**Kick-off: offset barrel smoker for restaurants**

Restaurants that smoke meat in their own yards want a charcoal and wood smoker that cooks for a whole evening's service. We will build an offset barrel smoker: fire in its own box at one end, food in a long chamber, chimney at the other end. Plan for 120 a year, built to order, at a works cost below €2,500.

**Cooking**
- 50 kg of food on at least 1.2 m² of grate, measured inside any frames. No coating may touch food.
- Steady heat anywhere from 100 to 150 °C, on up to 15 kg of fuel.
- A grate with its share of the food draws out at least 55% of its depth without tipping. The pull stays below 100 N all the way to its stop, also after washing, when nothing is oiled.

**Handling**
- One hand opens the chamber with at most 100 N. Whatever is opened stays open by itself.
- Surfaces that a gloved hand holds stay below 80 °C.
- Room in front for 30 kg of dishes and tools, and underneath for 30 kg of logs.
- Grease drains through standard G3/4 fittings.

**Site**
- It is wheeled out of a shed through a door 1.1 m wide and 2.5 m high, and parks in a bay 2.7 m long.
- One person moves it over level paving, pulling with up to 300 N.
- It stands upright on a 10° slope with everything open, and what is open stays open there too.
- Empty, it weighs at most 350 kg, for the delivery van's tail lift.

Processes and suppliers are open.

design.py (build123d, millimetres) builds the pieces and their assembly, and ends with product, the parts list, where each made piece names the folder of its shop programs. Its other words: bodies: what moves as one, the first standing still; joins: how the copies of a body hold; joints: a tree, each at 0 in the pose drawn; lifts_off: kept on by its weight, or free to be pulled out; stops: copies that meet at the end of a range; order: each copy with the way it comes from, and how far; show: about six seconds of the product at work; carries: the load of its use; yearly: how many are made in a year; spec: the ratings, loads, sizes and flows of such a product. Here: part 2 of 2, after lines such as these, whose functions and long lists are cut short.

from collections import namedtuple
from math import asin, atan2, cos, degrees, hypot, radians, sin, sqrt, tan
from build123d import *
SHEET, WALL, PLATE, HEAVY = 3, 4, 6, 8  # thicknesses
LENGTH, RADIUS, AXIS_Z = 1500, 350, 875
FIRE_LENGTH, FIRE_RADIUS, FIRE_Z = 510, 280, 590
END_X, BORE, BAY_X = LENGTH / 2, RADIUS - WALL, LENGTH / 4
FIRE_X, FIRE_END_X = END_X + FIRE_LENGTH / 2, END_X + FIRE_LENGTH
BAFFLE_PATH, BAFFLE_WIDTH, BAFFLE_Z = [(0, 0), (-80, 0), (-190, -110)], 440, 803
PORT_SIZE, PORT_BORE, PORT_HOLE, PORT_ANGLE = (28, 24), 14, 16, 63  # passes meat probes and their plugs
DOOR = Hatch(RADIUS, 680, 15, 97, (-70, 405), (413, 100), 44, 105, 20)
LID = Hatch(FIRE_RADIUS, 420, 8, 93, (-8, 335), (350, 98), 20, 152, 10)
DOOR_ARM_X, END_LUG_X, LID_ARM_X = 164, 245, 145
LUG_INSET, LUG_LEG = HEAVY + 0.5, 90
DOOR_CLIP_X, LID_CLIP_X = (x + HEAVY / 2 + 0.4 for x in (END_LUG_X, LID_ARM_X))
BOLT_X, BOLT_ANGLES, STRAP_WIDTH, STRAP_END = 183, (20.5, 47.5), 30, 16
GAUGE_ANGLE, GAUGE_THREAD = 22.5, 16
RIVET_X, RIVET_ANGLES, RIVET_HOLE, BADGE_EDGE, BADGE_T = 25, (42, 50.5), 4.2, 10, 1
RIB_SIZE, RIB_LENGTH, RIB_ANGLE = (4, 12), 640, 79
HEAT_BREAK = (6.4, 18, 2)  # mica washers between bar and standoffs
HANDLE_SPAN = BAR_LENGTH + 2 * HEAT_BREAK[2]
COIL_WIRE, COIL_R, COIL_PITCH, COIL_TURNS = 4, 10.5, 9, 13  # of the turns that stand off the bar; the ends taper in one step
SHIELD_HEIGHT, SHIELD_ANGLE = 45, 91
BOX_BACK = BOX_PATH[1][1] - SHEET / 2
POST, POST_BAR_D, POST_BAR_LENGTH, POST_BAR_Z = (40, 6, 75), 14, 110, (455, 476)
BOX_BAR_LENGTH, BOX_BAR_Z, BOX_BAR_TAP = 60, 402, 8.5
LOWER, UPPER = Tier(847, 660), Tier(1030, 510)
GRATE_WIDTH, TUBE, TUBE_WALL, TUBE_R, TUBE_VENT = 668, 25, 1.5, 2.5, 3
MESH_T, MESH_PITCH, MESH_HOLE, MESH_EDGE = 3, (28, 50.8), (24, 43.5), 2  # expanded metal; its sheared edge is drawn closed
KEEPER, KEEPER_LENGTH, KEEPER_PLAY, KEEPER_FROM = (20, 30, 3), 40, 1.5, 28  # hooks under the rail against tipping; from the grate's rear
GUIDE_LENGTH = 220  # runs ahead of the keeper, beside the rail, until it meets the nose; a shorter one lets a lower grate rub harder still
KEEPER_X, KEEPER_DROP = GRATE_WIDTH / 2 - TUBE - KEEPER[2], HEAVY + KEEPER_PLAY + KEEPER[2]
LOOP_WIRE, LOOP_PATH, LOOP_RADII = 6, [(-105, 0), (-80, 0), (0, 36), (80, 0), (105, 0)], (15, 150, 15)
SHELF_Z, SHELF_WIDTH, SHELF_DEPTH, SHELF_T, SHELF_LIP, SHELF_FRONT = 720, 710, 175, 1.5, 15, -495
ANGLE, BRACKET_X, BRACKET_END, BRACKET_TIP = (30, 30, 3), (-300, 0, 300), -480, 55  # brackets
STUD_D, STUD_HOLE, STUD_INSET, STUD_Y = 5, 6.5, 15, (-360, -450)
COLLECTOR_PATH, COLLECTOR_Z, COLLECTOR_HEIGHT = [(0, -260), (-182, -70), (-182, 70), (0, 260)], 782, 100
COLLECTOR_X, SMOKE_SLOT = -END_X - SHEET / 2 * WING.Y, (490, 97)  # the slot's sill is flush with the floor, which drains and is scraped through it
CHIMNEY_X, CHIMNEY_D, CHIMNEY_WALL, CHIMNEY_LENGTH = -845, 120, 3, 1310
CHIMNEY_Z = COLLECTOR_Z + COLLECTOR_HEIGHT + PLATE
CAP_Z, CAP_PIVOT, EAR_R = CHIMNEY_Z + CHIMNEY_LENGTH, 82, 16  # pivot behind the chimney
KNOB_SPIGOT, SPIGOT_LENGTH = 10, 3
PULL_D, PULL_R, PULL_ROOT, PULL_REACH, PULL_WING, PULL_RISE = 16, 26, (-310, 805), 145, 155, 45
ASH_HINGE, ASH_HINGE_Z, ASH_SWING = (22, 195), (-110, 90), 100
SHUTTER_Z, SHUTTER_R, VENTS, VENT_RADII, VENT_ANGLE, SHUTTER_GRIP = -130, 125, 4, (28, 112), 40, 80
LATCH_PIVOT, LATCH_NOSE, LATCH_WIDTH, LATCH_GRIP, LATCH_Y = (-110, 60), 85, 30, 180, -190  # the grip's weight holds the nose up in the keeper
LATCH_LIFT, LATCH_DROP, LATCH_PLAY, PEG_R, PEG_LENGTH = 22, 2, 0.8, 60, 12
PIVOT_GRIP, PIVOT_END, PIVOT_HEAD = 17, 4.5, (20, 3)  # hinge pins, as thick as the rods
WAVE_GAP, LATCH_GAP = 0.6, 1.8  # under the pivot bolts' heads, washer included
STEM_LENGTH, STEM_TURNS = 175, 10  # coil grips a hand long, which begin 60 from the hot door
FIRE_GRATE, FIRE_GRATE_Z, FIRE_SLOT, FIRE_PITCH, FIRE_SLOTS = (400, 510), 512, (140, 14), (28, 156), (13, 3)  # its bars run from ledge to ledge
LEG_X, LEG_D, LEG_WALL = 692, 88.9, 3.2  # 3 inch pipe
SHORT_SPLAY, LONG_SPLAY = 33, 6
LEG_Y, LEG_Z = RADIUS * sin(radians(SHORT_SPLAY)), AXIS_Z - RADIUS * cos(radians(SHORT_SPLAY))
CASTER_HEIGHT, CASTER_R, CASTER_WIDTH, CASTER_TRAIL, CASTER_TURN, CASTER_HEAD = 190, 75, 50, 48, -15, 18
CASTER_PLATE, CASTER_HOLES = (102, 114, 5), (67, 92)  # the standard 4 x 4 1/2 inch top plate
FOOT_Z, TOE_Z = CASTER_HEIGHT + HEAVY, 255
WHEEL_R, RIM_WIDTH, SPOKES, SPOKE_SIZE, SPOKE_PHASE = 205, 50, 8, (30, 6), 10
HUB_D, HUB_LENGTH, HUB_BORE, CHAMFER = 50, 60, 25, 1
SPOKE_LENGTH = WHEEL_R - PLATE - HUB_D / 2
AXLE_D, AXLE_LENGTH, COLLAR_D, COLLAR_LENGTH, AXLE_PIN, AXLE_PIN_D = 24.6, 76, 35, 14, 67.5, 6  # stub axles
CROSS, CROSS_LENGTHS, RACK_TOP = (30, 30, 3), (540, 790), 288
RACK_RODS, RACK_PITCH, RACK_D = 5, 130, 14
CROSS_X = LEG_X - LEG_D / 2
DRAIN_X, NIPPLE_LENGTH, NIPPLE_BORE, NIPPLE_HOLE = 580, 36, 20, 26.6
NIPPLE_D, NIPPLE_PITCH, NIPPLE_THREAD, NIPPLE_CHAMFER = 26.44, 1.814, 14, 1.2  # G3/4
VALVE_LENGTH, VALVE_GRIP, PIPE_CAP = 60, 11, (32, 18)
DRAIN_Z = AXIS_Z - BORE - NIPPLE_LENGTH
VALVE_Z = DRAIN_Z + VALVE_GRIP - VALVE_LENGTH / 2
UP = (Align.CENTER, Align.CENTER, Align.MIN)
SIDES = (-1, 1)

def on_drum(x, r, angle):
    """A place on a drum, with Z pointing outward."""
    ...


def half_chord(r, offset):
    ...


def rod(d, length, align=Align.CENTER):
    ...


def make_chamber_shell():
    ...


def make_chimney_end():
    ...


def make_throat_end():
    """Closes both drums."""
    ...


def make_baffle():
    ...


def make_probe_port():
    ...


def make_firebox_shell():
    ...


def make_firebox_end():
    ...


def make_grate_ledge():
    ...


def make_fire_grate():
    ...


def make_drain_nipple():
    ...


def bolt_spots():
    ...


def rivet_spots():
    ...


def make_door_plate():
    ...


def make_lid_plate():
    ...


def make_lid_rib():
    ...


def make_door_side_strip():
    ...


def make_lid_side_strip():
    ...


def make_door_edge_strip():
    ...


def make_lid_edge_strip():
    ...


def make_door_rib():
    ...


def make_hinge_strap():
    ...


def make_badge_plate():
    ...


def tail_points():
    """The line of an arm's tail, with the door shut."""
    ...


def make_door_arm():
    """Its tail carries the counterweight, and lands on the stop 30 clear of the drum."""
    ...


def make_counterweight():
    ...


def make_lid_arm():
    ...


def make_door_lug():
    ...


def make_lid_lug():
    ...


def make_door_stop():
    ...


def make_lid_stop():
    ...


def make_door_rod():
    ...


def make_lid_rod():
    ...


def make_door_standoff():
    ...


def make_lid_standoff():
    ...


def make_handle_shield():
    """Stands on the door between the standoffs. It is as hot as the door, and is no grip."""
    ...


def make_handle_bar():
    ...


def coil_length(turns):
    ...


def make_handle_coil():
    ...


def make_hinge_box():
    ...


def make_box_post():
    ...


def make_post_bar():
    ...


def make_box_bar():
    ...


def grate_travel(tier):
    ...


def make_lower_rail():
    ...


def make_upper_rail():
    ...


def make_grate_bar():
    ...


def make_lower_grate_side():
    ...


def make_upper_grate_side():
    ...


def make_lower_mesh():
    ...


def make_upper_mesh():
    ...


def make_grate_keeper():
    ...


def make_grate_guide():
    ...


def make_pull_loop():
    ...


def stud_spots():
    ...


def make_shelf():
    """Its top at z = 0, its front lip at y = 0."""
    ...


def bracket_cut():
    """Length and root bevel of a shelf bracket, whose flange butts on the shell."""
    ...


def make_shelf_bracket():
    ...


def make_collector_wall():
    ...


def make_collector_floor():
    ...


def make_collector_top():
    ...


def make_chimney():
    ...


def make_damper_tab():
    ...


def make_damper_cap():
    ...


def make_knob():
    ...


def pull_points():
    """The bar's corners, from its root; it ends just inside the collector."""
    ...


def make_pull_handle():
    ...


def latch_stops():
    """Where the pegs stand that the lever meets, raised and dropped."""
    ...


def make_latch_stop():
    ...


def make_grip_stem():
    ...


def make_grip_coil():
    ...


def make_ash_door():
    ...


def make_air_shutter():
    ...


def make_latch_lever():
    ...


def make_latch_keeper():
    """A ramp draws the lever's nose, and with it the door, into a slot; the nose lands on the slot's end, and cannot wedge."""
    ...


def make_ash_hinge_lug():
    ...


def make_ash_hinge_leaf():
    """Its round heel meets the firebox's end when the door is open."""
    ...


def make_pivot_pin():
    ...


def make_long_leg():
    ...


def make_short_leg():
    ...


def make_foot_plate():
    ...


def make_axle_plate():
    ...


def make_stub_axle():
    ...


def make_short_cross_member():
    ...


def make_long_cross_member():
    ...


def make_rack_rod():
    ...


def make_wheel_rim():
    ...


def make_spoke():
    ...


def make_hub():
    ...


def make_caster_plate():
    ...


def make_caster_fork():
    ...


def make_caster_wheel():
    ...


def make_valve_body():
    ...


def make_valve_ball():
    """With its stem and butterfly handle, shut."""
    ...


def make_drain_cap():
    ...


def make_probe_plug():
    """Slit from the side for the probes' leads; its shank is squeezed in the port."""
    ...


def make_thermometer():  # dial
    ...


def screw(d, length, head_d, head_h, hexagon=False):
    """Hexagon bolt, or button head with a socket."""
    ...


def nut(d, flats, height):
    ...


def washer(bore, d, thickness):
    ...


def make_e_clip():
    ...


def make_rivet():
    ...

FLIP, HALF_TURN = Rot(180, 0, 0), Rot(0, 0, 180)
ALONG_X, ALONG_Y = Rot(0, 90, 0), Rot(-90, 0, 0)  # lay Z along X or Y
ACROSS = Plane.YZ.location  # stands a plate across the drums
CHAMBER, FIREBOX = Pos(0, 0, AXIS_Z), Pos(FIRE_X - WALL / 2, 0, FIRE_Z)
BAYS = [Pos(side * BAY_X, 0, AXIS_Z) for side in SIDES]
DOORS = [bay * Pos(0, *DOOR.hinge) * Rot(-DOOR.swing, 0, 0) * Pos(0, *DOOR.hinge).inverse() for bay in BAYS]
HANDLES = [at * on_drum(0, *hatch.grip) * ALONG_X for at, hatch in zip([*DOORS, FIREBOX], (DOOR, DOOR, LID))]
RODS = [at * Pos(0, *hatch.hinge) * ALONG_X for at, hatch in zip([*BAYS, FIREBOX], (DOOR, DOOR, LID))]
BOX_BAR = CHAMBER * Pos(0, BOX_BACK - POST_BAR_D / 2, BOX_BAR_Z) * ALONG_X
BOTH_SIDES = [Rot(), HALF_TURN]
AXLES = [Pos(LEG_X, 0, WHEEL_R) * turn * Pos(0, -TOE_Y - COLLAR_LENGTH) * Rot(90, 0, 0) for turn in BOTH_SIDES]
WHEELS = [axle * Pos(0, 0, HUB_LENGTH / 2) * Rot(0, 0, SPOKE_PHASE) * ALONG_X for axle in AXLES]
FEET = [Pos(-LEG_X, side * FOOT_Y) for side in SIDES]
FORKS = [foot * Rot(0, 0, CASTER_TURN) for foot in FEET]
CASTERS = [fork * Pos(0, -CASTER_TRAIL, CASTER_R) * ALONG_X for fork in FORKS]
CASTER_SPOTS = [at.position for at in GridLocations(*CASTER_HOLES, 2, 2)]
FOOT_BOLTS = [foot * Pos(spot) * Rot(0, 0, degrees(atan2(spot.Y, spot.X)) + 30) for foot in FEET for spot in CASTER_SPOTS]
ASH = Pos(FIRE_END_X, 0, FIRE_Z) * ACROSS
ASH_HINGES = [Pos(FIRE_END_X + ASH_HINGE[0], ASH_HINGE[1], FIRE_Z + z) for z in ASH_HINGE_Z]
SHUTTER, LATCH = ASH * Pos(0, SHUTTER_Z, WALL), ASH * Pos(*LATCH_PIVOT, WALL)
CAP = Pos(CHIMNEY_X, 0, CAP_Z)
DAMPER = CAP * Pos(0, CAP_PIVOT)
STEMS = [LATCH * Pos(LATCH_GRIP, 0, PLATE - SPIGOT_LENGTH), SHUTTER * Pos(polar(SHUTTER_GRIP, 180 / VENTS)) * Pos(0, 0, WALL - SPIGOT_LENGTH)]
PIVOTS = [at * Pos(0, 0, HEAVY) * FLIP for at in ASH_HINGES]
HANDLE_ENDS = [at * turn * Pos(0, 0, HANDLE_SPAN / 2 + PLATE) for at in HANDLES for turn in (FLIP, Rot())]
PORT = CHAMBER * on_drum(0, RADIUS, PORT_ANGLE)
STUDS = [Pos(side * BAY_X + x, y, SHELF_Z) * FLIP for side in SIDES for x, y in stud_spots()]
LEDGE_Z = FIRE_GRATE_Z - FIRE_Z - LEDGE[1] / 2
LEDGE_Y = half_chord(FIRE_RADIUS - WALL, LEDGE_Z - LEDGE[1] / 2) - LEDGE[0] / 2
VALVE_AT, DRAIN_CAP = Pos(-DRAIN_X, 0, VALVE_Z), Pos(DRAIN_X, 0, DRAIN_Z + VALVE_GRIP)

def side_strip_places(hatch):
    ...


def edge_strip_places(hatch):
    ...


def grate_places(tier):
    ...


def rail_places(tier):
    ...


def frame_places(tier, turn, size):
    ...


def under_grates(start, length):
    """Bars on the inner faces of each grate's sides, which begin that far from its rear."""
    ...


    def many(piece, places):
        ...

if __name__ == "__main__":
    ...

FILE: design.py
    def pairs(places, x):
        """Plates across the drum, at x to each side of each place."""
        return [at * Pos(side * x, 0) * ACROSS for at in places for side in SIDES]

    def leg_places(x, splay):
        return [Pos(x, 0, LEG_Z) * turn * Pos(0, -LEG_Y) * Rot(-splay, 0, 0) for turn in BOTH_SIDES]

    assembly = Compound(children=[
        CHAMBER * make_chamber_shell(),  # Chamber shell-1
        Pos(-END_X, 0, AXIS_Z) * ACROSS * make_chimney_end(),  # Chimney end-1
        Pos(END_X - WALL, 0, AXIS_Z) * ACROSS * make_throat_end(),  # Throat end-1
        Pos(END_X - WALL, BAFFLE_WIDTH / 2, BAFFLE_Z) * Rot(90, 0, 0) * make_baffle(),  # Baffle-1
        PORT * make_probe_port(),  # Probe port-1
        PORT * Pos(0, 0, PLATE) * make_probe_plug(),  # Probe plug-1
        *many(make_lower_rail(), rail_places(LOWER)),  # Lower rail
        *many(make_upper_rail(), rail_places(UPPER)),  # Upper rail
        *many(make_drain_nipple(), [CHAMBER * on_drum(side * DRAIN_X, BORE, 180) for side in SIDES]),  # Drain nipple
        VALVE_AT * make_valve_body(),  # Drain valve-1
        VALVE_AT * make_valve_ball(),  # Drain valve ball-1
        DRAIN_CAP * make_drain_cap(),  # Drain cap-1
        FIREBOX * make_firebox_shell(),  # Firebox shell-1
        ASH * Pos(0, 0, -WALL) * make_firebox_end(),  # Firebox end-1
        *many(make_grate_ledge(), [FIREBOX * Pos(0, side * LEDGE_Y, LEDGE_Z) * ACROSS for side in SIDES]),  # Grate ledge
        FIREBOX * Pos(0, 0, FIRE_GRATE_Z - FIRE_Z) * make_fire_grate(),  # Fire grate-1
        Pos(COLLECTOR_X, 0, COLLECTOR_Z - SHEET) * make_collector_floor(),  # Collector floor-1
        Pos(COLLECTOR_X, 0, COLLECTOR_Z) * make_collector_wall(),  # Collector wall-1
        Pos(COLLECTOR_X, 0, CHIMNEY_Z - PLATE) * make_collector_top(),  # Collector top-1
        Pos(CHIMNEY_X, 0, CHIMNEY_Z) * make_chimney(),  # Chimney-1
        CAP * Pos(0, 0, -HEAVY) * make_damper_tab(),  # Damper tab-1
        CAP * make_damper_cap(),  # Damper cap-1
        Pos(-END_X, *PULL_ROOT) * make_pull_handle(),  # Pull handle-1
        *many(make_long_leg(), leg_places(-LEG_X, LONG_SPLAY)),  # Long leg
        *many(make_short_leg(), leg_places(LEG_X, SHORT_SPLAY)),  # Short leg
        *many(make_foot_plate(), [foot * Pos(0, 0, CASTER_HEIGHT) for foot in FEET]),  # Foot plate
        *many(make_axle_plate(), [axle * Pos(0, TOE_Z - WHEEL_R, -COLLAR_LENGTH) for axle in AXLES]),  # Axle plate
        *many(make_stub_axle(), AXLES),  # Stub axle
        Pos(-CROSS_X, 0, RACK_TOP) * ALONG_Y * make_short_cross_member(),  # Short cross member-1
        Pos(CROSS_X, 0, RACK_TOP) * HALF_TURN * ALONG_Y * make_long_cross_member(),  # Long cross member-1
        *many(make_rack_rod(), [at * Pos(0, 0, RACK_TOP - CROSS[2] - RACK_D / 2) * ALONG_X for at in GridLocations(0, RACK_PITCH, 1, RACK_RODS)]),  # Rack rod
        *many(make_hub(), AXLES),  # Hub
        *many(make_wheel_rim(), WHEELS),  # Wheel rim
        *many(make_spoke(), [wheel * on_drum(0, (HUB_D + SPOKE_LENGTH) / 2, k * 360 / SPOKES) for wheel in WHEELS for k in range(SPOKES)]),  # Spoke
        *many(washer(25, 44, 4), [axle * Pos(0, 0, AXLE_PIN - AXLE_PIN_D / 2 - 4) for axle in AXLES]),  # Axle washer
        *many(rod(AXLE_PIN_D, 40), [axle * Pos(0, 0, AXLE_PIN) * ALONG_X for axle in AXLES]),  # Axle pin
        *many(make_caster_plate(), FEET),  # Caster plate
        *many(make_caster_fork(), FORKS),  # Caster fork
        *many(make_caster_wheel(), CASTERS),  # Caster wheel
        *many(screw(10, 25, 16, 6.4, True), [at * Pos(0, 0, FOOT_Z) for at in FOOT_BOLTS]),  # Caster bolt
        *many(nut(10, 16, 10), [at * Pos(0, 0, CASTER_HEIGHT - CASTER_PLATE[2]) * FLIP for at in FOOT_BOLTS]),  # Caster nut
        *many(make_shelf_bracket(), [Pos(side * BAY_X + x - STUD_INSET, BRACKET_END + bracket_cut()[0] / 2, SHELF_Z - SHELF_T) * ALONG_Y for side in SIDES for x in BRACKET_X]),  # Shelf bracket
        *many(make_shelf(), [Pos(side * BAY_X, SHELF_FRONT, SHELF_Z) for side in SIDES]),  # Shelf
        *many(rod(STUD_D, 12, UP), STUDS),  # Shelf stud
        *many(nut(STUD_D, 8, 5.1), [at * Pos(0, 0, SHELF_T + ANGLE[2]) for at in STUDS]),  # Shelf nut
        *many(make_grate_bar(), frame_places(LOWER, 90, LOWER.depth) + frame_places(UPPER, 90, UPPER.depth)),  # Grate bar
        *many(make_lower_grate_side(), frame_places(LOWER, 0, GRATE_WIDTH)),  # Lower grate side
        *many(make_upper_grate_side(), frame_places(UPPER, 0, GRATE_WIDTH)),  # Upper grate side
        *many(make_lower_mesh(), [at * Pos(0, 0, TUBE - TUBE_R - MESH_T) for at in grate_places(LOWER)]),  # Lower mesh
        *many(make_upper_mesh(), [at * Pos(0, 0, TUBE - TUBE_R - MESH_T) for at in grate_places(UPPER)]),  # Upper mesh
        *many(make_grate_keeper(), under_grates(KEEPER_FROM, KEEPER_LENGTH)),  # Grate keeper
        *many(make_grate_guide(), under_grates(KEEPER_FROM + KEEPER_LENGTH, GUIDE_LENGTH)),  # Grate guide
        *many(make_pull_loop(), [at * Pos(0, (TUBE - LOWER.depth) / 2, TUBE + LOOP_WIRE / 2) * Rot(90, 0, 0) for at in grate_places(LOWER)]),  # Pull loop
        *many(make_door_lug(), pairs(BAYS, DOOR_ARM_X - LUG_INSET) + pairs(BAYS, END_LUG_X)),  # Door lug
        *many(make_door_stop(), pairs(BAYS, DOOR_ARM_X)),  # Door stop
        *many(make_door_rod(), [RODS[0] * FLIP, RODS[1]]),  # Door rod
        *many(make_door_plate(), DOORS),  # Door plate
        *many(make_door_side_strip(), [door * at for door in DOORS for at in side_strip_places(DOOR)]),  # Door side strip
        *many(make_door_edge_strip(), [door * at for door in DOORS for at in edge_strip_places(DOOR)]),  # Door edge strip
        *many(make_door_rib(), [door * on_drum(0, BORE - RIB_SIZE[1] / 2, RIB_ANGLE) * Rot(90, 90, 0) for door in DOORS]),  # Door rib
        *many(make_door_arm(), pairs(DOORS, DOOR_ARM_X)),  # Door arm
        *many(make_counterweight(), [door * ACROSS * Pos(tail_points()[-1]) for door in DOORS]),  # Counterweight
        *many(make_hinge_strap(), [door * Pos(side * BOLT_X, 0) for door in DOORS for side in SIDES]),  # Hinge strap
        *many(screw(10, 20, 17.5, 5.5), [door * on_drum(x, half_chord(BORE, 17.5 / 2), a) * FLIP for door in DOORS for x, a in bolt_spots()]),  # Strap screw
        *many(nut(10, 16, 10), [door * on_drum(x, RADIUS + WALL, a) for door in DOORS for x, a in bolt_spots()]),  # Strap nut
        *many(make_badge_plate(), DOORS),  # Badge plate
        *many(make_rivet(), [door * on_drum(x, RADIUS + BADGE_T, a) for door in DOORS for x, a in rivet_spots()]),  # Badge rivet
        *many(make_thermometer(), [door * on_drum(0, RADIUS, GAUGE_ANGLE) for door in DOORS]),  # Thermometer
        *many(nut(10, 16, 10), [door * on_drum(0, half_chord(BORE, 8), GAUGE_ANGLE) * FLIP for door in DOORS]),  # Thermometer nut
        *many(make_door_standoff(), pairs(DOORS, (HANDLE_SPAN + PLATE) / 2)),  # Door standoff
        *many(make_handle_shield(), [door * on_drum(0, RADIUS + SHIELD_HEIGHT / 2, SHIELD_ANGLE) * Rot(90, 0, 0) for door in DOORS]),  # Handle shield

        CHAMBER * make_hinge_box(),  # Hinge box-1
        CHAMBER * Pos(0, BOX_BACK - POST[1] / 2, BOX_BAR_Z + POST_BAR_D / 2) * make_box_post(),  # Box post-1
        *many(make_post_bar(), [CHAMBER * Pos(0, BOX_BACK - POST[1] - POST_BAR_D / 2, z) * ALONG_X for z in POST_BAR_Z]),  # Post bar
        BOX_BAR * make_box_bar(),  # Box bar-1
        BOX_BAR * Pos(0, POST_BAR_D / 2 + SHEET) * ALONG_Y * screw(5, 10, 9.5, 2.75),  # Bar screw-1
        *many(make_lid_lug(), pairs([FIREBOX], LID_ARM_X - LUG_INSET)),  # Lid lug

        *many(make_lid_stop(), pairs([FIREBOX], LID_ARM_X)),  # Lid stop
        RODS[2] * make_lid_rod(),  # Lid rod-1
        FIREBOX * make_lid_plate(),  # Lid plate-1
        *many(make_lid_side_strip(), [FIREBOX * at for at in side_strip_places(LID)]),  # Lid side strip
        *many(make_lid_edge_strip(), [FIREBOX * at for at in edge_strip_places(LID)]),  # Lid edge strip
        *many(make_lid_arm(), pairs([FIREBOX], LID_ARM_X)),  # Lid arm
        *many(make_lid_rib(), pairs([FIREBOX], LID_ARM_X)),  # Lid rib
        *many(make_lid_standoff(), pairs([FIREBOX], (HANDLE_SPAN + PLATE) / 2)),  # Lid standoff
        *many(make_e_clip(), [at * turn * Pos(0, 0, x) for at, x in zip(RODS, (DOOR_CLIP_X, DOOR_CLIP_X, LID_CLIP_X)) for turn in (FLIP, Rot())]),  # Rod clip
        *many(make_handle_bar(), HANDLES),  # Handle bar
        *many(make_handle_coil(), [at * Pos(0, 0, -coil_length(COIL_TURNS) / 2) for at in HANDLES]),  # Handle coil
        *many(washer(*HEAT_BREAK), [at * Pos(0, 0, -PLATE) * FLIP for at in HANDLE_ENDS]),  # Heat break
        *many(washer(6.4, 12, 0.5), HANDLE_ENDS),  # Handle washer
        *many(screw(6, 16, 10.5, 3.3), [at * Pos(0, 0, 0.5) for at in HANDLE_ENDS]),  # Handle screw
        ASH * make_ash_door(),  # Ash door-1
        *many(make_ash_hinge_lug(), [at * Pos(0, 0, -HEAVY) for at in ASH_HINGES]),  # Ash hinge lug
        *many(make_ash_hinge_leaf(), ASH_HINGES),  # Ash hinge leaf
        SHUTTER * make_air_shutter(),  # Air shutter-1
        LATCH * make_latch_lever(),  # Latch lever-1
        Pos(FIRE_END_X, LATCH_Y, FIRE_Z + LATCH_PIVOT[1] + LATCH_WIDTH / 2) * ALONG_Y * make_latch_keeper(),  # Latch keeper-1
        *many(make_latch_stop(), [ASH * Pos(spot) * Pos(0, 0, WALL - SPIGOT_LENGTH) for spot in latch_stops()]),  # Latch stop
        *many(make_grip_stem(), STEMS),  # Grip stem
        *many(make_grip_coil(), [at * Pos(0, 0, STEM_LENGTH - COIL_WIRE - coil_length(STEM_TURNS)) for at in STEMS]),  # Grip coil
        CAP * Pos(0, 0, WALL) * make_knob(),  # Knob-1
        *many(washer(8.4, 16, 0.5), [at * Pos(0, 0, WALL) for at in (DAMPER, SHUTTER)]),  # Wave washer
        LATCH * Pos(0, 0, PLATE) * washer(8.4, 16, 1.6),  # Latch washer-1
        *many(screw(8, 20, 13, 5.3, True), [DAMPER * Pos(0, 0, WALL + WAVE_GAP), LATCH * Pos(0, 0, PLATE + LATCH_GAP)]),  # Bolt
        SHUTTER * Pos(0, 0, WALL + WAVE_GAP) * screw(8, 16, 13, 5.3, True),  # Shutter bolt-1
        *many(nut(8, 13, 6.8), [at * Pos(0, 0, -seat) * FLIP for at, seat in ((DAMPER, HEAVY), (LATCH, WALL), (SHUTTER, WALL))]),  # Nut
        *many(make_pivot_pin(), PIVOTS),  # Pivot pin
        *many(make_e_clip(), [at * Pos(0, 0, PIVOT_GRIP) * HALF_TURN for at in PIVOTS]),  # E-clip
    ])


# ---- The product
STEEL, STRONG_STEEL, STAINLESS = "mild steel S235", "structural steel S355", "stainless steel 304"
PAINT, OILED = "#3a3a3e paint", "#3a3a3e oiled steel"
STRONG = ["Chamber shell", "Door plate", "Rack rod"]
PAINTED = [  # in stove paint for 600 C, which is burnt in before the first food; the drums and doors only outside
    *STRONG, "Chimney end", "Throat end", "Probe port", "Drain nipple", "Firebox shell", "Firebox end",
    "Collector floor", "Collector wall", "Collector top", "Chimney", "Damper tab", "Damper cap", "Knob", "Pull handle", "Shelf bracket",
    "Long leg", "Short leg", "Foot plate", "Axle plate", "Stub axle", "Short cross member", "Long cross member", "Hub", "Wheel rim", "Spoke",
    "Door lug", "Door stop", "Door rod", "Door side strip", "Door edge strip", "Door arm", "Hinge strap", "Door standoff", "Handle shield",
    "Counterweight", "Hinge box", "Box post", "Lid lug", "Lid stop", "Lid rod", "Lid plate", "Lid side strip", "Lid edge strip", "Lid arm", "Lid rib", "Lid standoff",
    "Ash door", "Ash hinge lug", "Ash hinge leaf", "Latch stop", "Latch keeper"]
SEASONED = [  # bare steel, wiped with cooking oil, which burns in black
    "Baffle", "Lower rail", "Upper rail", "Grate bar", "Lower grate side", "Upper grate side", "Grate keeper", "Grate guide", "Pull loop", "Door rib", "Grate ledge", "Fire grate"]
BRIGHT = ["Shelf", "Badge plate", "Handle bar", "Handle coil", "Pivot pin", "Air shutter", "Latch lever", "Grip stem", "Grip coil", "Post bar"]
STANDARD = {"Strap screw": "ISO7380 M10x20", "Caster bolt": "ISO4017 M10x25", "Badge rivet": "RIVET 4x5",
            "Handle screw": "ISO7380 M6x16", "Handle washer": "DIN137 M6", "Bar screw": "ISO7380 M5x10",
            "Bolt": "ISO4017 M8x20", "Shutter bolt": "ISO4017 M8x16", "Nut": "ISO4032 M8", "Wave washer": "DIN137 M8", "Latch washer": "ISO7089 M8",
            "E-clip": "DIN6799 12", "Rod clip": "DIN6799 12", "Shelf stud": "STUD M5x12", "Axle washer": "ISO7089 M24"}
LOCK_NUTS = {"Strap nut": (10, 1.5, 10), "Thermometer nut": (10, 1.5, 10), "Caster nut": (10, 1.5, 10), "Shelf nut": (5, 0.8, 5.1)}  # thread, pitch, height
CASTER, VALVE = "swivel caster 150 x 50 with side brake, top plate 102 x 114, 250 kg", "ball valve G3/4 with butterfly handle, 200 C"
X, Y, Z = Vector(1, 0, 0), Vector(0, 1, 0), Vector(0, 0, 1)


def made(names, material, finish):
    return {name: {"folder": name.lower().replace(" ", "_"), "material": material, "finish": finish} for name in names}


def thread(male, d, pitch, start, end):
    return [{"male": male, "d": d, "pitch": pitch, "from": [0, 0, start], "to": [0, 0, end]}]


def copies(name, count, group=1):
    """The first copies of a piece, or those of a later group of that many."""
    return [f"{name}-{count * (group - 1) + k + 1}" for k in range(count)]


def welds(base, *names):
    return [[base, name, "weld"] for name in names]


def put(names, way=None, travel=100):
    step = {"put": [names] if isinstance(names, str) else names}
    return step | {"from": way.normalized(), "travel": travel} if way else step


def led(name, *path):
    return {"put": [name], "path": path}


def group(name, *steps):
    return {"group": name, "steps": list(steps)}


def members(steps, groups):
    """All copies that these steps put."""
    names = [name for step in steps for name in step.get("put", [])]
    return [copy for name in names for copy in (members(groups[name[1:]], groups) if name[0] == "@" else [name])]


def outward(angle):
    """Straight out of a drum, at that angle."""
    return Z.rotate(Axis.X, angle)


def handle_steps(n, way):
    return [group(f"handle {n}", put(f"Handle bar-{n}"), put(f"Handle coil-{n}", X, 160)), put(f"@handle {n}", way), put(copies("Heat break", 2, n), way),
            *[put(name, X * side, 30) for piece in ("Handle washer", "Handle screw") for name, side in zip(copies(piece, 2, n), SIDES)]]


def door_steps(n):
    def out(angle):
        return outward(angle - DOOR.swing)
    return group(
        f"door {n}", put(f"Door plate-{n}"), put(copies("Door edge strip", 2, n), out(55)), put(copies("Door side strip", 2, n), out(55)), put(f"Door rib-{n}", -out(RIB_ANGLE)),
        put(copies("Door standoff", 2, n), out(90)), put(f"Handle shield-{n}", out(SHIELD_ANGLE)),
        *[group(f"arm {k}", put(f"Hinge strap-{k}"), put(f"Door arm-{k}", out(30))) for k in (2 * n - 1, 2 * n)],
        group(f"arms {n}", put(f"Counterweight-{n}"), put(f"@arm {2 * n - 1}", -X), put(f"@arm {2 * n}", X)), put(f"@arms {n}", out(30)),
        *[step for head, tail, (_, a) in zip(copies("Strap screw", 4, n), copies("Strap nut", 4, n), bolt_spots()) for step in (put(head, -out(a), 30), put(tail, out(a), 30))],
        put(f"Badge plate-{n}", out(45)), *[put(rivet, out(a), 20) for rivet, (_, a) in zip(copies("Badge rivet", 4, n), rivet_spots())],
        put(f"Thermometer-{n}", out(GAUGE_ANGLE)), put(f"Thermometer nut-{n}", -out(GAUGE_ANGLE)), *handle_steps(n, out(DOOR.grip[1])))


def grate_parts(n):
    tier, k = ("Lower", n) if n <= 2 else ("Upper", n - 2)
    return copies("Grate bar", 2, n), copies(f"{tier} grate side", 2, k), f"{tier} mesh-{k}", copies("Grate keeper", 2, n), copies("Grate guide", 2, n)


def grate_steps(n):
    bars, sides, sheet, keepers, guides = grate_parts(n)
    return group(f"grate {n}", put(bars[0]), put(sides, Z), put(bars[1], Z), put(sheet, Z), put(keepers, -Z), put(guides, -Z), *[put(f"Pull loop-{n}", Z)] * (n <= 2))


def grate_welds(n):
    bars, sides, sheet, keepers, guides = grate_parts(n)
    return [*welds(bars[0], *sides), *welds(bars[1], *sides), *welds(sheet, *bars, *sides), *[[a, b, "weld"] for a, b in zip(keepers + guides, 2 * sides[::-1])], *welds(bars[0], f"Pull loop-{n}") * (n <= 2)]


def frame_welds(hatch, n):
    """The strips of a door or lid, to its plate and to each other."""
    sides, edges = copies(f"{hatch} side strip", 2, n), copies(f"{hatch} edge strip", 2, n)
    return [*welds(f"{hatch} plate-{n}", *sides, *edges), *welds(sides[0], *edges), *welds(sides[1], *edges)]


def pivot_steps(ring, bolt, lock, way):
    """The bolt is set in its tapped seat, and the nut behind locks it there."""
    return [put(ring, way, 20), put(bolt, way, 30), put(lock, -way, 20)]


def grip_group(name, plate, n):
    return group(name, put(plate), put(f"Grip stem-{n}", X), put(f"Grip coil-{n}", X))


def hinge(name, at, axis, on="frame", **more):
    return {"name": name, "type": "hinge", "on": on, "moves": name, "at": at.position, "axis": axis, **more}


def stop_at(joint, at, *between):
    return {"joint": joint, "at": at, "between": between}


PAIR = list(zip((1, 2), SIDES))
RAILS = copies("Lower rail", 4) + copies("Upper rail", 4)
GRATES = dict(enumerate([(at, round(grate_travel(tier), 1)) for tier in (LOWER, UPPER) for at in grate_places(tier)], 1))
CAP_OFF, LATCH_FIXING = 7 * 360, ["Latch washer-1", "Bolt-2", "Nut-2"]
BRACKETS, SHELF_STUDS = copies("Shelf bracket", 2 * len(BRACKET_X)), len(stud_spots())
ORDER = [  # Each weldment is blasted and coated before anything is screwed or pinned to it.
    # Frame. Lugs, stops and the latch's keeper are tacked on with the doors laid in place and the rods through
    put("Chamber shell-1"), put(RAILS, X, LENGTH), put(copies("Drain nipple", 2), -Z), put("Chimney end-1", -X),
    group("throat", put("Throat end-1"), put("Baffle-1", -X)), put("@throat", X, 250),
    *[step for n, side in PAIR for step in (
        group(f"long leg {n}", put(f"Long leg-{n}"), put(f"Foot plate-{n}", -Z)), put(f"@long leg {n}", -Z),
        group(f"stub {n}", put(f"Axle plate-{n}"), put(f"Stub axle-{n}", Y * side)),
        group(f"short leg {n}", put(f"Short leg-{n}"), put(f"@stub {n}", Y * side)), put(f"@short leg {n}", -Z))],
    led("Short cross member-1", X * 100, Z * -300), led("Long cross member-1", X * -100, Z * -300), put(copies("Rack rod", RACK_RODS), -Y, 2 * RADIUS),
    group("firebox", put("Firebox shell-1"), put(copies("Grate ledge", 2), X, FIRE_LENGTH), put("Firebox end-1", X)), put("@firebox", X),
    put([*copies("Ash hinge lug", 2), "Latch keeper-1"], X),
    group("collector", put("Collector floor-1"), put("Collector wall-1", Z), put("Collector top-1", Z), put("Chimney-1", Z), put("Damper tab-1", Y)), put("@collector", -X),
    put("Pull handle-1", pull_points()[1] - pull_points()[2]), put(BRACKETS, -Y), put("Probe port-1", outward(PORT_ANGLE)),
    put(copies("Door lug", 8) + copies("Lid lug", 2), Z), put(copies("Door stop", 4) + copies("Lid stop", 2), Z),
    group("box", put("Hinge box-1"), put("Box post-1", -Y), put(copies("Post bar", 2), -Y)), put("@box", Z),
    # Running gear
    *[step for n, side in PAIR for step in (
        group(f"wheel {n}", put(f"Hub-{n}"), put(copies("Spoke", SPOKES, n), Y * side), put(f"Wheel rim-{n}", Y * side)), put(f"@wheel {n}", Y * side),
        put(f"Axle washer-{n}", Y * side), put(f"Axle pin-{n}", X, 50), put([f"Caster plate-{n}", f"Caster fork-{n}", f"Caster wheel-{n}"], -Z))],
    *[led(f"{name}-{n}", Z * lift, spot * 3) for n, spot in enumerate(CASTER_SPOTS * 2, 1) for name, lift in (("Caster bolt", 26), ("Caster nut", -13))],
    put(["Drain valve-1", "Drain valve ball-1"], -Z, 30), put("Drain cap-1", -Z, 30), put("Probe plug-1", outward(PORT_ANGLE), 20), put("Box bar-1", -Y), put("Bar screw-1", Y, 20),
    # Firebox
    put("Fire grate-1", outward(55), 600) | {"turn": {"at": [FIRE_X, FIRE_GRATE[1] / 2, FIRE_GRATE_Z], "axis": -X, "angle": 35}},
    group("lid", put("Lid plate-1"), put(copies("Lid edge strip", 2), outward(50)), put(copies("Lid side strip", 2), outward(50)), put(copies("Lid rib", 2), -outward(50)),
          put(copies("Lid arm", 2), Z), put(copies("Lid standoff", 2), -Y), *handle_steps(3, -Y)),
    put("@lid", outward(50), 200), put("Lid rod-1", X, FIRE_LENGTH),
    grip_group("latch", "Latch lever-1", 1), grip_group("shutter", "Air shutter-1", 2),
    group("ash door", put("Ash door-1"), put(copies("Ash hinge leaf", 2) + copies("Latch stop", 2), X), put("@shutter", X), *pivot_steps("Wave washer-2", "Shutter bolt-1", "Nut-3", X)),
    led("@ash door", Z * 25, X * 100), put(copies("Pivot pin", 2), Z, 30), put(copies("E-clip", 2), X, 20),
    put("@latch", X) | {"turn": {"at": LATCH.position, "axis": X, "angle": LATCH_LIFT - 1}}, *pivot_steps(*LATCH_FIXING, X),
    group("damper", put("Damper cap-1"), put("Knob-1", Z)), put("@damper", Z), *pivot_steps("Wave washer-1", "Bolt-1", "Nut-1", Z),
    # Doors, shelves and grates. Each rod goes in from its own end; a grate is slid in on top of its rails, and drops home
    *[step for n, side in PAIR for step in (
        door_steps(n), put(f"@door {n}", Z, 300), put(f"Door rod-{n}", X * side, END_X),
        group(f"shelf {n}", put(f"Shelf-{n}"), put(copies("Shelf stud", SHELF_STUDS, n), Z)), led(f"@shelf {n}", Z * 11, Y * -200))],
    put(copies("Rod clip", 6), Z, 30), put(copies("Shelf nut", 2 * SHELF_STUDS), -Z, 20),
    *[step for n in (1, 2, 3, 4) for step in (grate_steps(n), led(f"@grate {n}", Y * -14, Z * (KEEPER_DROP + 1), Y * -2 * RADIUS))],
]


def all_groups(steps):
    return {name: inner for step in steps if "group" in step for name, inner in {step["group"]: step["steps"], **all_groups(step["steps"])}.items()}


def body(name, without=()):
    groups = all_groups(ORDER)
    return [copy for copy in members(groups[name], groups) if copy not in without]


product = {
    "name": "Offset barrel smoker 1500 x 700",
    "yearly": 120,
    "pieces": {
        **made(PAINTED, STEEL, PAINT), **made([*STRONG, "Door arm"], STRONG_STEEL, PAINT), **made(SEASONED, STEEL, OILED), **made(BRIGHT, STAINLESS, "stainless steel"),
        **made(["Box bar"], "aluminium 6061-T6", "#7fb2dc anodised aluminium"),
        **{name: {"bought": size, "finish": "stainless steel"} for name, size in STANDARD.items()},
        **{name: {"bought": f"all-metal lock nut ISO 7042 M{d}", "material": STAINLESS, "finish": "stainless steel", "threads": thread(False, d, pitch, 0, height)}
           for name, (d, pitch, height) in LOCK_NUTS.items()},
        "Heat break": {"bought": "mica washer 6.4 x 18 x 2, 500 C", "material": "mica", "finish": "#b4b0a4 plastic", "grams": 1},
        **{name: {"bought": "flattened expanded metal 28 x 51 x 3, sheared to size", "material": STEEL, "finish": OILED} for name in ("Lower mesh", "Upper mesh")},  # oiled with its frame
        "Probe plug": {"bought": "slit silicone probe plug for a 14 hole, 260 C", "material": "silicone", "finish": "dark grey rubber"},
        "Axle pin": {"bought": "spring pin ISO 8752 6x40", "material": STAINLESS, "finish": "stainless steel"},
        "Caster plate": {"bought": CASTER, "material": STEEL, "finish": "blackened steel"},
        "Caster fork": {"bought": CASTER, "material": STEEL, "finish": "blackened steel"},
        "Caster wheel": {"bought": CASTER, "material": "PA6", "finish": "dark grey plastic"},  # its tread is polyurethane
        "Drain valve": {"bought": VALVE, "material": STEEL, "finish": "blackened steel", "threads": thread(False, NIPPLE_D, NIPPLE_PITCH, VALVE_LENGTH / 2, VALVE_LENGTH / 2 - VALVE_GRIP - 2)},  # on thread tape
        "Drain valve ball": {"bought": VALVE, "material": STAINLESS, "finish": "stainless steel"},
        "Drain cap": {"bought": "malleable iron pipe cap G3/4", "material": "cast iron", "finish": "blackened steel", "threads": thread(False, NIPPLE_D, NIPPLE_PITCH, 0, -VALVE_GRIP)},  # seats metal to metal
        "Thermometer": {"bought": "bimetal dial thermometer 76 mm, 0 to 300 C, M10 stem", "material": STAINLESS, "finish": "stainless steel", "grams": 120, "threads": thread(True, 10, 1.5, 0, -GAUGE_THREAD)},
    },
    "bodies": {
        "frame": ["Chamber shell-1"],
        **{name: body(name) for name in ("door 1", "door 2", "lid", "shutter", "latch", "damper", "wheel 1", "wheel 2", "grate 1", "grate 2", "grate 3", "grate 4")},
        "ash door": body("ash door", body("shutter")) + LATCH_FIXING,
        **{f"{name} {n}": [f"{piece}-{n}"] for name, piece in (("swivel", "Caster fork"), ("caster", "Caster wheel")) for n in (1, 2)},
        "drain 1": ["Drain valve ball-1"], "drain 2": ["Drain cap-1"],
    },
    "joins": [  # MIG welds, TIG on stainless; knob, stems and latch stops are plug welded from behind
        *welds("Chamber shell-1", "Chimney end-1", "Throat end-1", "Probe port-1", "Hinge box-1", *RAILS, *copies("Drain nipple", 2),
               *copies("Long leg", 2), *copies("Short leg", 2), *BRACKETS, *copies("Door lug", 8), *copies("Door stop", 4)),
        *welds("Throat end-1", "Baffle-1", "Firebox shell-1"), *welds("Box post-1", "Hinge box-1", *copies("Post bar", 2)),
        *welds("Chimney end-1", "Collector floor-1", "Collector wall-1", "Collector top-1", "Pull handle-1"),
        *welds("Collector wall-1", "Collector floor-1", "Collector top-1", "Pull handle-1"), *welds("Chimney-1", "Collector top-1", "Damper tab-1"),
        *welds("Firebox shell-1", "Firebox end-1", *copies("Grate ledge", 2), *copies("Lid lug", 2), *copies("Lid stop", 2)),
        *welds("Firebox end-1", "Latch keeper-1", *copies("Ash hinge lug", 2)), *welds("Ash door-1", *copies("Ash hinge leaf", 2), *copies("Latch stop", 2)),
        *welds("Short cross member-1", *copies("Long leg", 2), *copies("Rack rod", RACK_RODS)), *welds("Long cross member-1", *copies("Short leg", 2), *copies("Rack rod", RACK_RODS)),
        *frame_welds("Lid", 1), *welds("Lid plate-1", *copies("Lid arm", 2), *copies("Lid rib", 2), *copies("Lid standoff", 2)),
        *[join for n in (1, 2, 3) for join in welds(f"Handle bar-{n}", f"Handle coil-{n}")],  # one tack, so that the coil doesn't roll in the hand
        *welds("Damper cap-1", "Knob-1"), *welds("Grip stem-1", "Latch lever-1", "Grip coil-1"), *welds("Grip stem-2", "Air shutter-1", "Grip coil-2"),
        *[join for n in (1, 2, 3, 4) for join in grate_welds(n) + welds(f"Hinge strap-{n}", f"Door arm-{n}")],
        *[join for n in (1, 2) for join in (
            *welds(f"Long leg-{n}", f"Foot plate-{n}"), *welds(f"Axle plate-{n}", f"Short leg-{n}", f"Stub axle-{n}"),
            *welds(f"Hub-{n}", *copies("Spoke", SPOKES, n)), *welds(f"Wheel rim-{n}", *copies("Spoke", SPOKES, n)),
            *frame_welds("Door", n), *welds(f"Door plate-{n}", f"Door rib-{n}", f"Handle shield-{n}", *copies("Door standoff", 2, n)),
            *welds(f"Handle shield-{n}", *copies("Door standoff", 2, n)), *welds(f"Counterweight-{n}", *copies("Door arm", 2, n)),
            [f"Axle pin-{n}", f"Stub axle-{n}", "press"], ["Fire grate-1", f"Grate ledge-{n}", "rests"],
            *[[stud, f"Shelf-{n}", "press"] for stud in copies("Shelf stud", SHELF_STUDS, n)])],  # ribbed clinch studs
        ["Probe plug-1", "Probe port-1", "press"],
    ],

    "joints": [
        *[joint for n in (1, 2) for joint in (
            hinge(f"door {n}", RODS[n - 1], -X, range=[-DOOR.swing, 0], holds_by="hand"),  # its weight keeps it shut; the counterweight keeps it open, past balance
            hinge(f"wheel {n}", WHEELS[n - 1], Y), hinge(f"swivel {n}", FEET[n - 1] * Pos(0, 0, CASTER_HEIGHT - CASTER_HEAD - 4), Z),
            hinge(f"caster {n}", CASTERS[n - 1], X.rotate(Axis.Z, CASTER_TURN), on=f"swivel {n}"))],
        hinge("drain 1", VALVE_AT, Y, range=[0, 90], holds_by=["Drain valve-1", "Drain valve ball-1"]),  # by its own seats and stops
        hinge("drain 2", DRAIN_CAP, -Z, range=[0, CAP_OFF], pitch=NIPPLE_PITCH, comes_out=True) | {"type": "screw"},
        *[{"name": f"grate {n}", "type": "slide", "on": "frame", "moves": f"grate {n}", "at": at.position, "axis": -Y, "range": [0, travel], "lifts_off": True}  # only when pushed home
          for n, (at, travel) in GRATES.items()],
        hinge("lid", RODS[2], -X, range=[0, LID.swing], holds_by="hand"),  # its weight keeps it shut, or open past balance
        hinge("ash door", ASH_HINGES[0], Z, range=[0, ASH_SWING], after={"latch": LATCH_LIFT}, holds_by=["Latch lever-1", "Latch keeper-1"]),
        hinge("latch", LATCH, X, on="ash door", range=[0, LATCH_LIFT], holds_by="hand"),  # falls shut; clear of the keeper, LATCH_DROP further onto its peg
        hinge("shutter", SHUTTER, X, on="ash door", holds_by=["Wave washer-2", "Air shutter-1"]),
        hinge("damper", DAMPER, Z, holds_by=["Wave washer-1", "Damper cap-1"]),
    ],

    "stops": [
        *[end for n in (1, 2) for end in (
            stop_at(f"door {n}", -DOOR.swing, f"Door edge strip-{2 * n}", "Chamber shell-1"), stop_at(f"door {n}", 0, f"Door arm-{2 * n}", f"Door stop-{2 * n}"))],
        *[end for n, (_, travel) in GRATES.items() for end in (
            stop_at(f"grate {n}", 0, f"Grate bar-{2 * n}", "Chamber shell-1"), stop_at(f"grate {n}", travel, f"Grate guide-{2 * n - 1}", RAILS[2 * n - 1]))],
        stop_at("lid", 0, "Lid edge strip-2", "Firebox shell-1"), stop_at("lid", LID.swing, "Lid arm-1", "Lid stop-1"),
        stop_at("ash door", 0, "Ash door-1", "Firebox end-1"), stop_at("ash door", ASH_SWING, "Ash hinge leaf-1", "Firebox end-1"),
        stop_at("latch", 0, "Latch lever-1", "Latch keeper-1"), stop_at("latch", LATCH_LIFT, "Latch lever-1", "Latch stop-1"),
    ],
    "order": ORDER,
    "show": [
        {"move": {"lid": LID.swing, "damper": 120, "latch": LATCH_LIFT, "grate 1": 350, "grate 4": 270}, "seconds": 1.4},
        {"move": {"lid": 0, "ash door": 70, "grate 1": 0, "grate 4": 0}, "seconds": 1.4},
        {"move": {"ash door": 0}, "seconds": 0.7},
        {"move": {"latch": 0, "door 1": -DOOR.swing, "door 2": -DOOR.swing}, "seconds": 1.6},
        {"move": {"damper": 60, "shutter": 20}, "seconds": 0.9},
    ],
    "carries": [{"on": copies("Lower mesh", 2) + copies("Upper mesh", 2), "newtons": 500}, {"on": copies("Shelf", 2), "newtons": 300},
                {"on": ["Fire grate-1"], "newtons": 150}, {"on": copies("Rack rod", RACK_RODS), "newtons": 300}],
    "spec": {
        "size": [2375, 990, 2230], "grams": 315000, "mates": [[nipple, "G3/4"] for nipple in copies("Drain nipple", 2)], "hot": {"Fire grate-1": 700},
        "loads": [{"on": "Pull handle-1", "newtons": 300, "way": [-1, 0, 0]}],
        "flows": [
            {"of": "smoke", "in": (ASH * Pos(sum(VENT_RADII) / 2, SHUTTER_Z, WALL / 2)).position, "out": [CHIMNEY_X, 0, CAP_Z - 20], "bore": 30,  # the bore of one of four vents
             "open": {"door 1": -DOOR.swing, "door 2": -DOOR.swing, "damper": 120, "shutter": 0}},
            {"of": "grease", "in": [-DRAIN_X, 0, AXIS_Z - BORE - 10], "out": [-DRAIN_X, 0, VALVE_Z - VALVE_LENGTH / 2 + 10], "bore": 19, "open": {"drain 1": 90}, "shut": {"drain 1": 0}},
            {"of": "grease", "in": [DRAIN_X, 0, AXIS_Z - BORE - 10], "out": [DRAIN_X, 0, DRAIN_Z - 3], "bore": 19, "open": {"drain 2": CAP_OFF}}],
    },
}
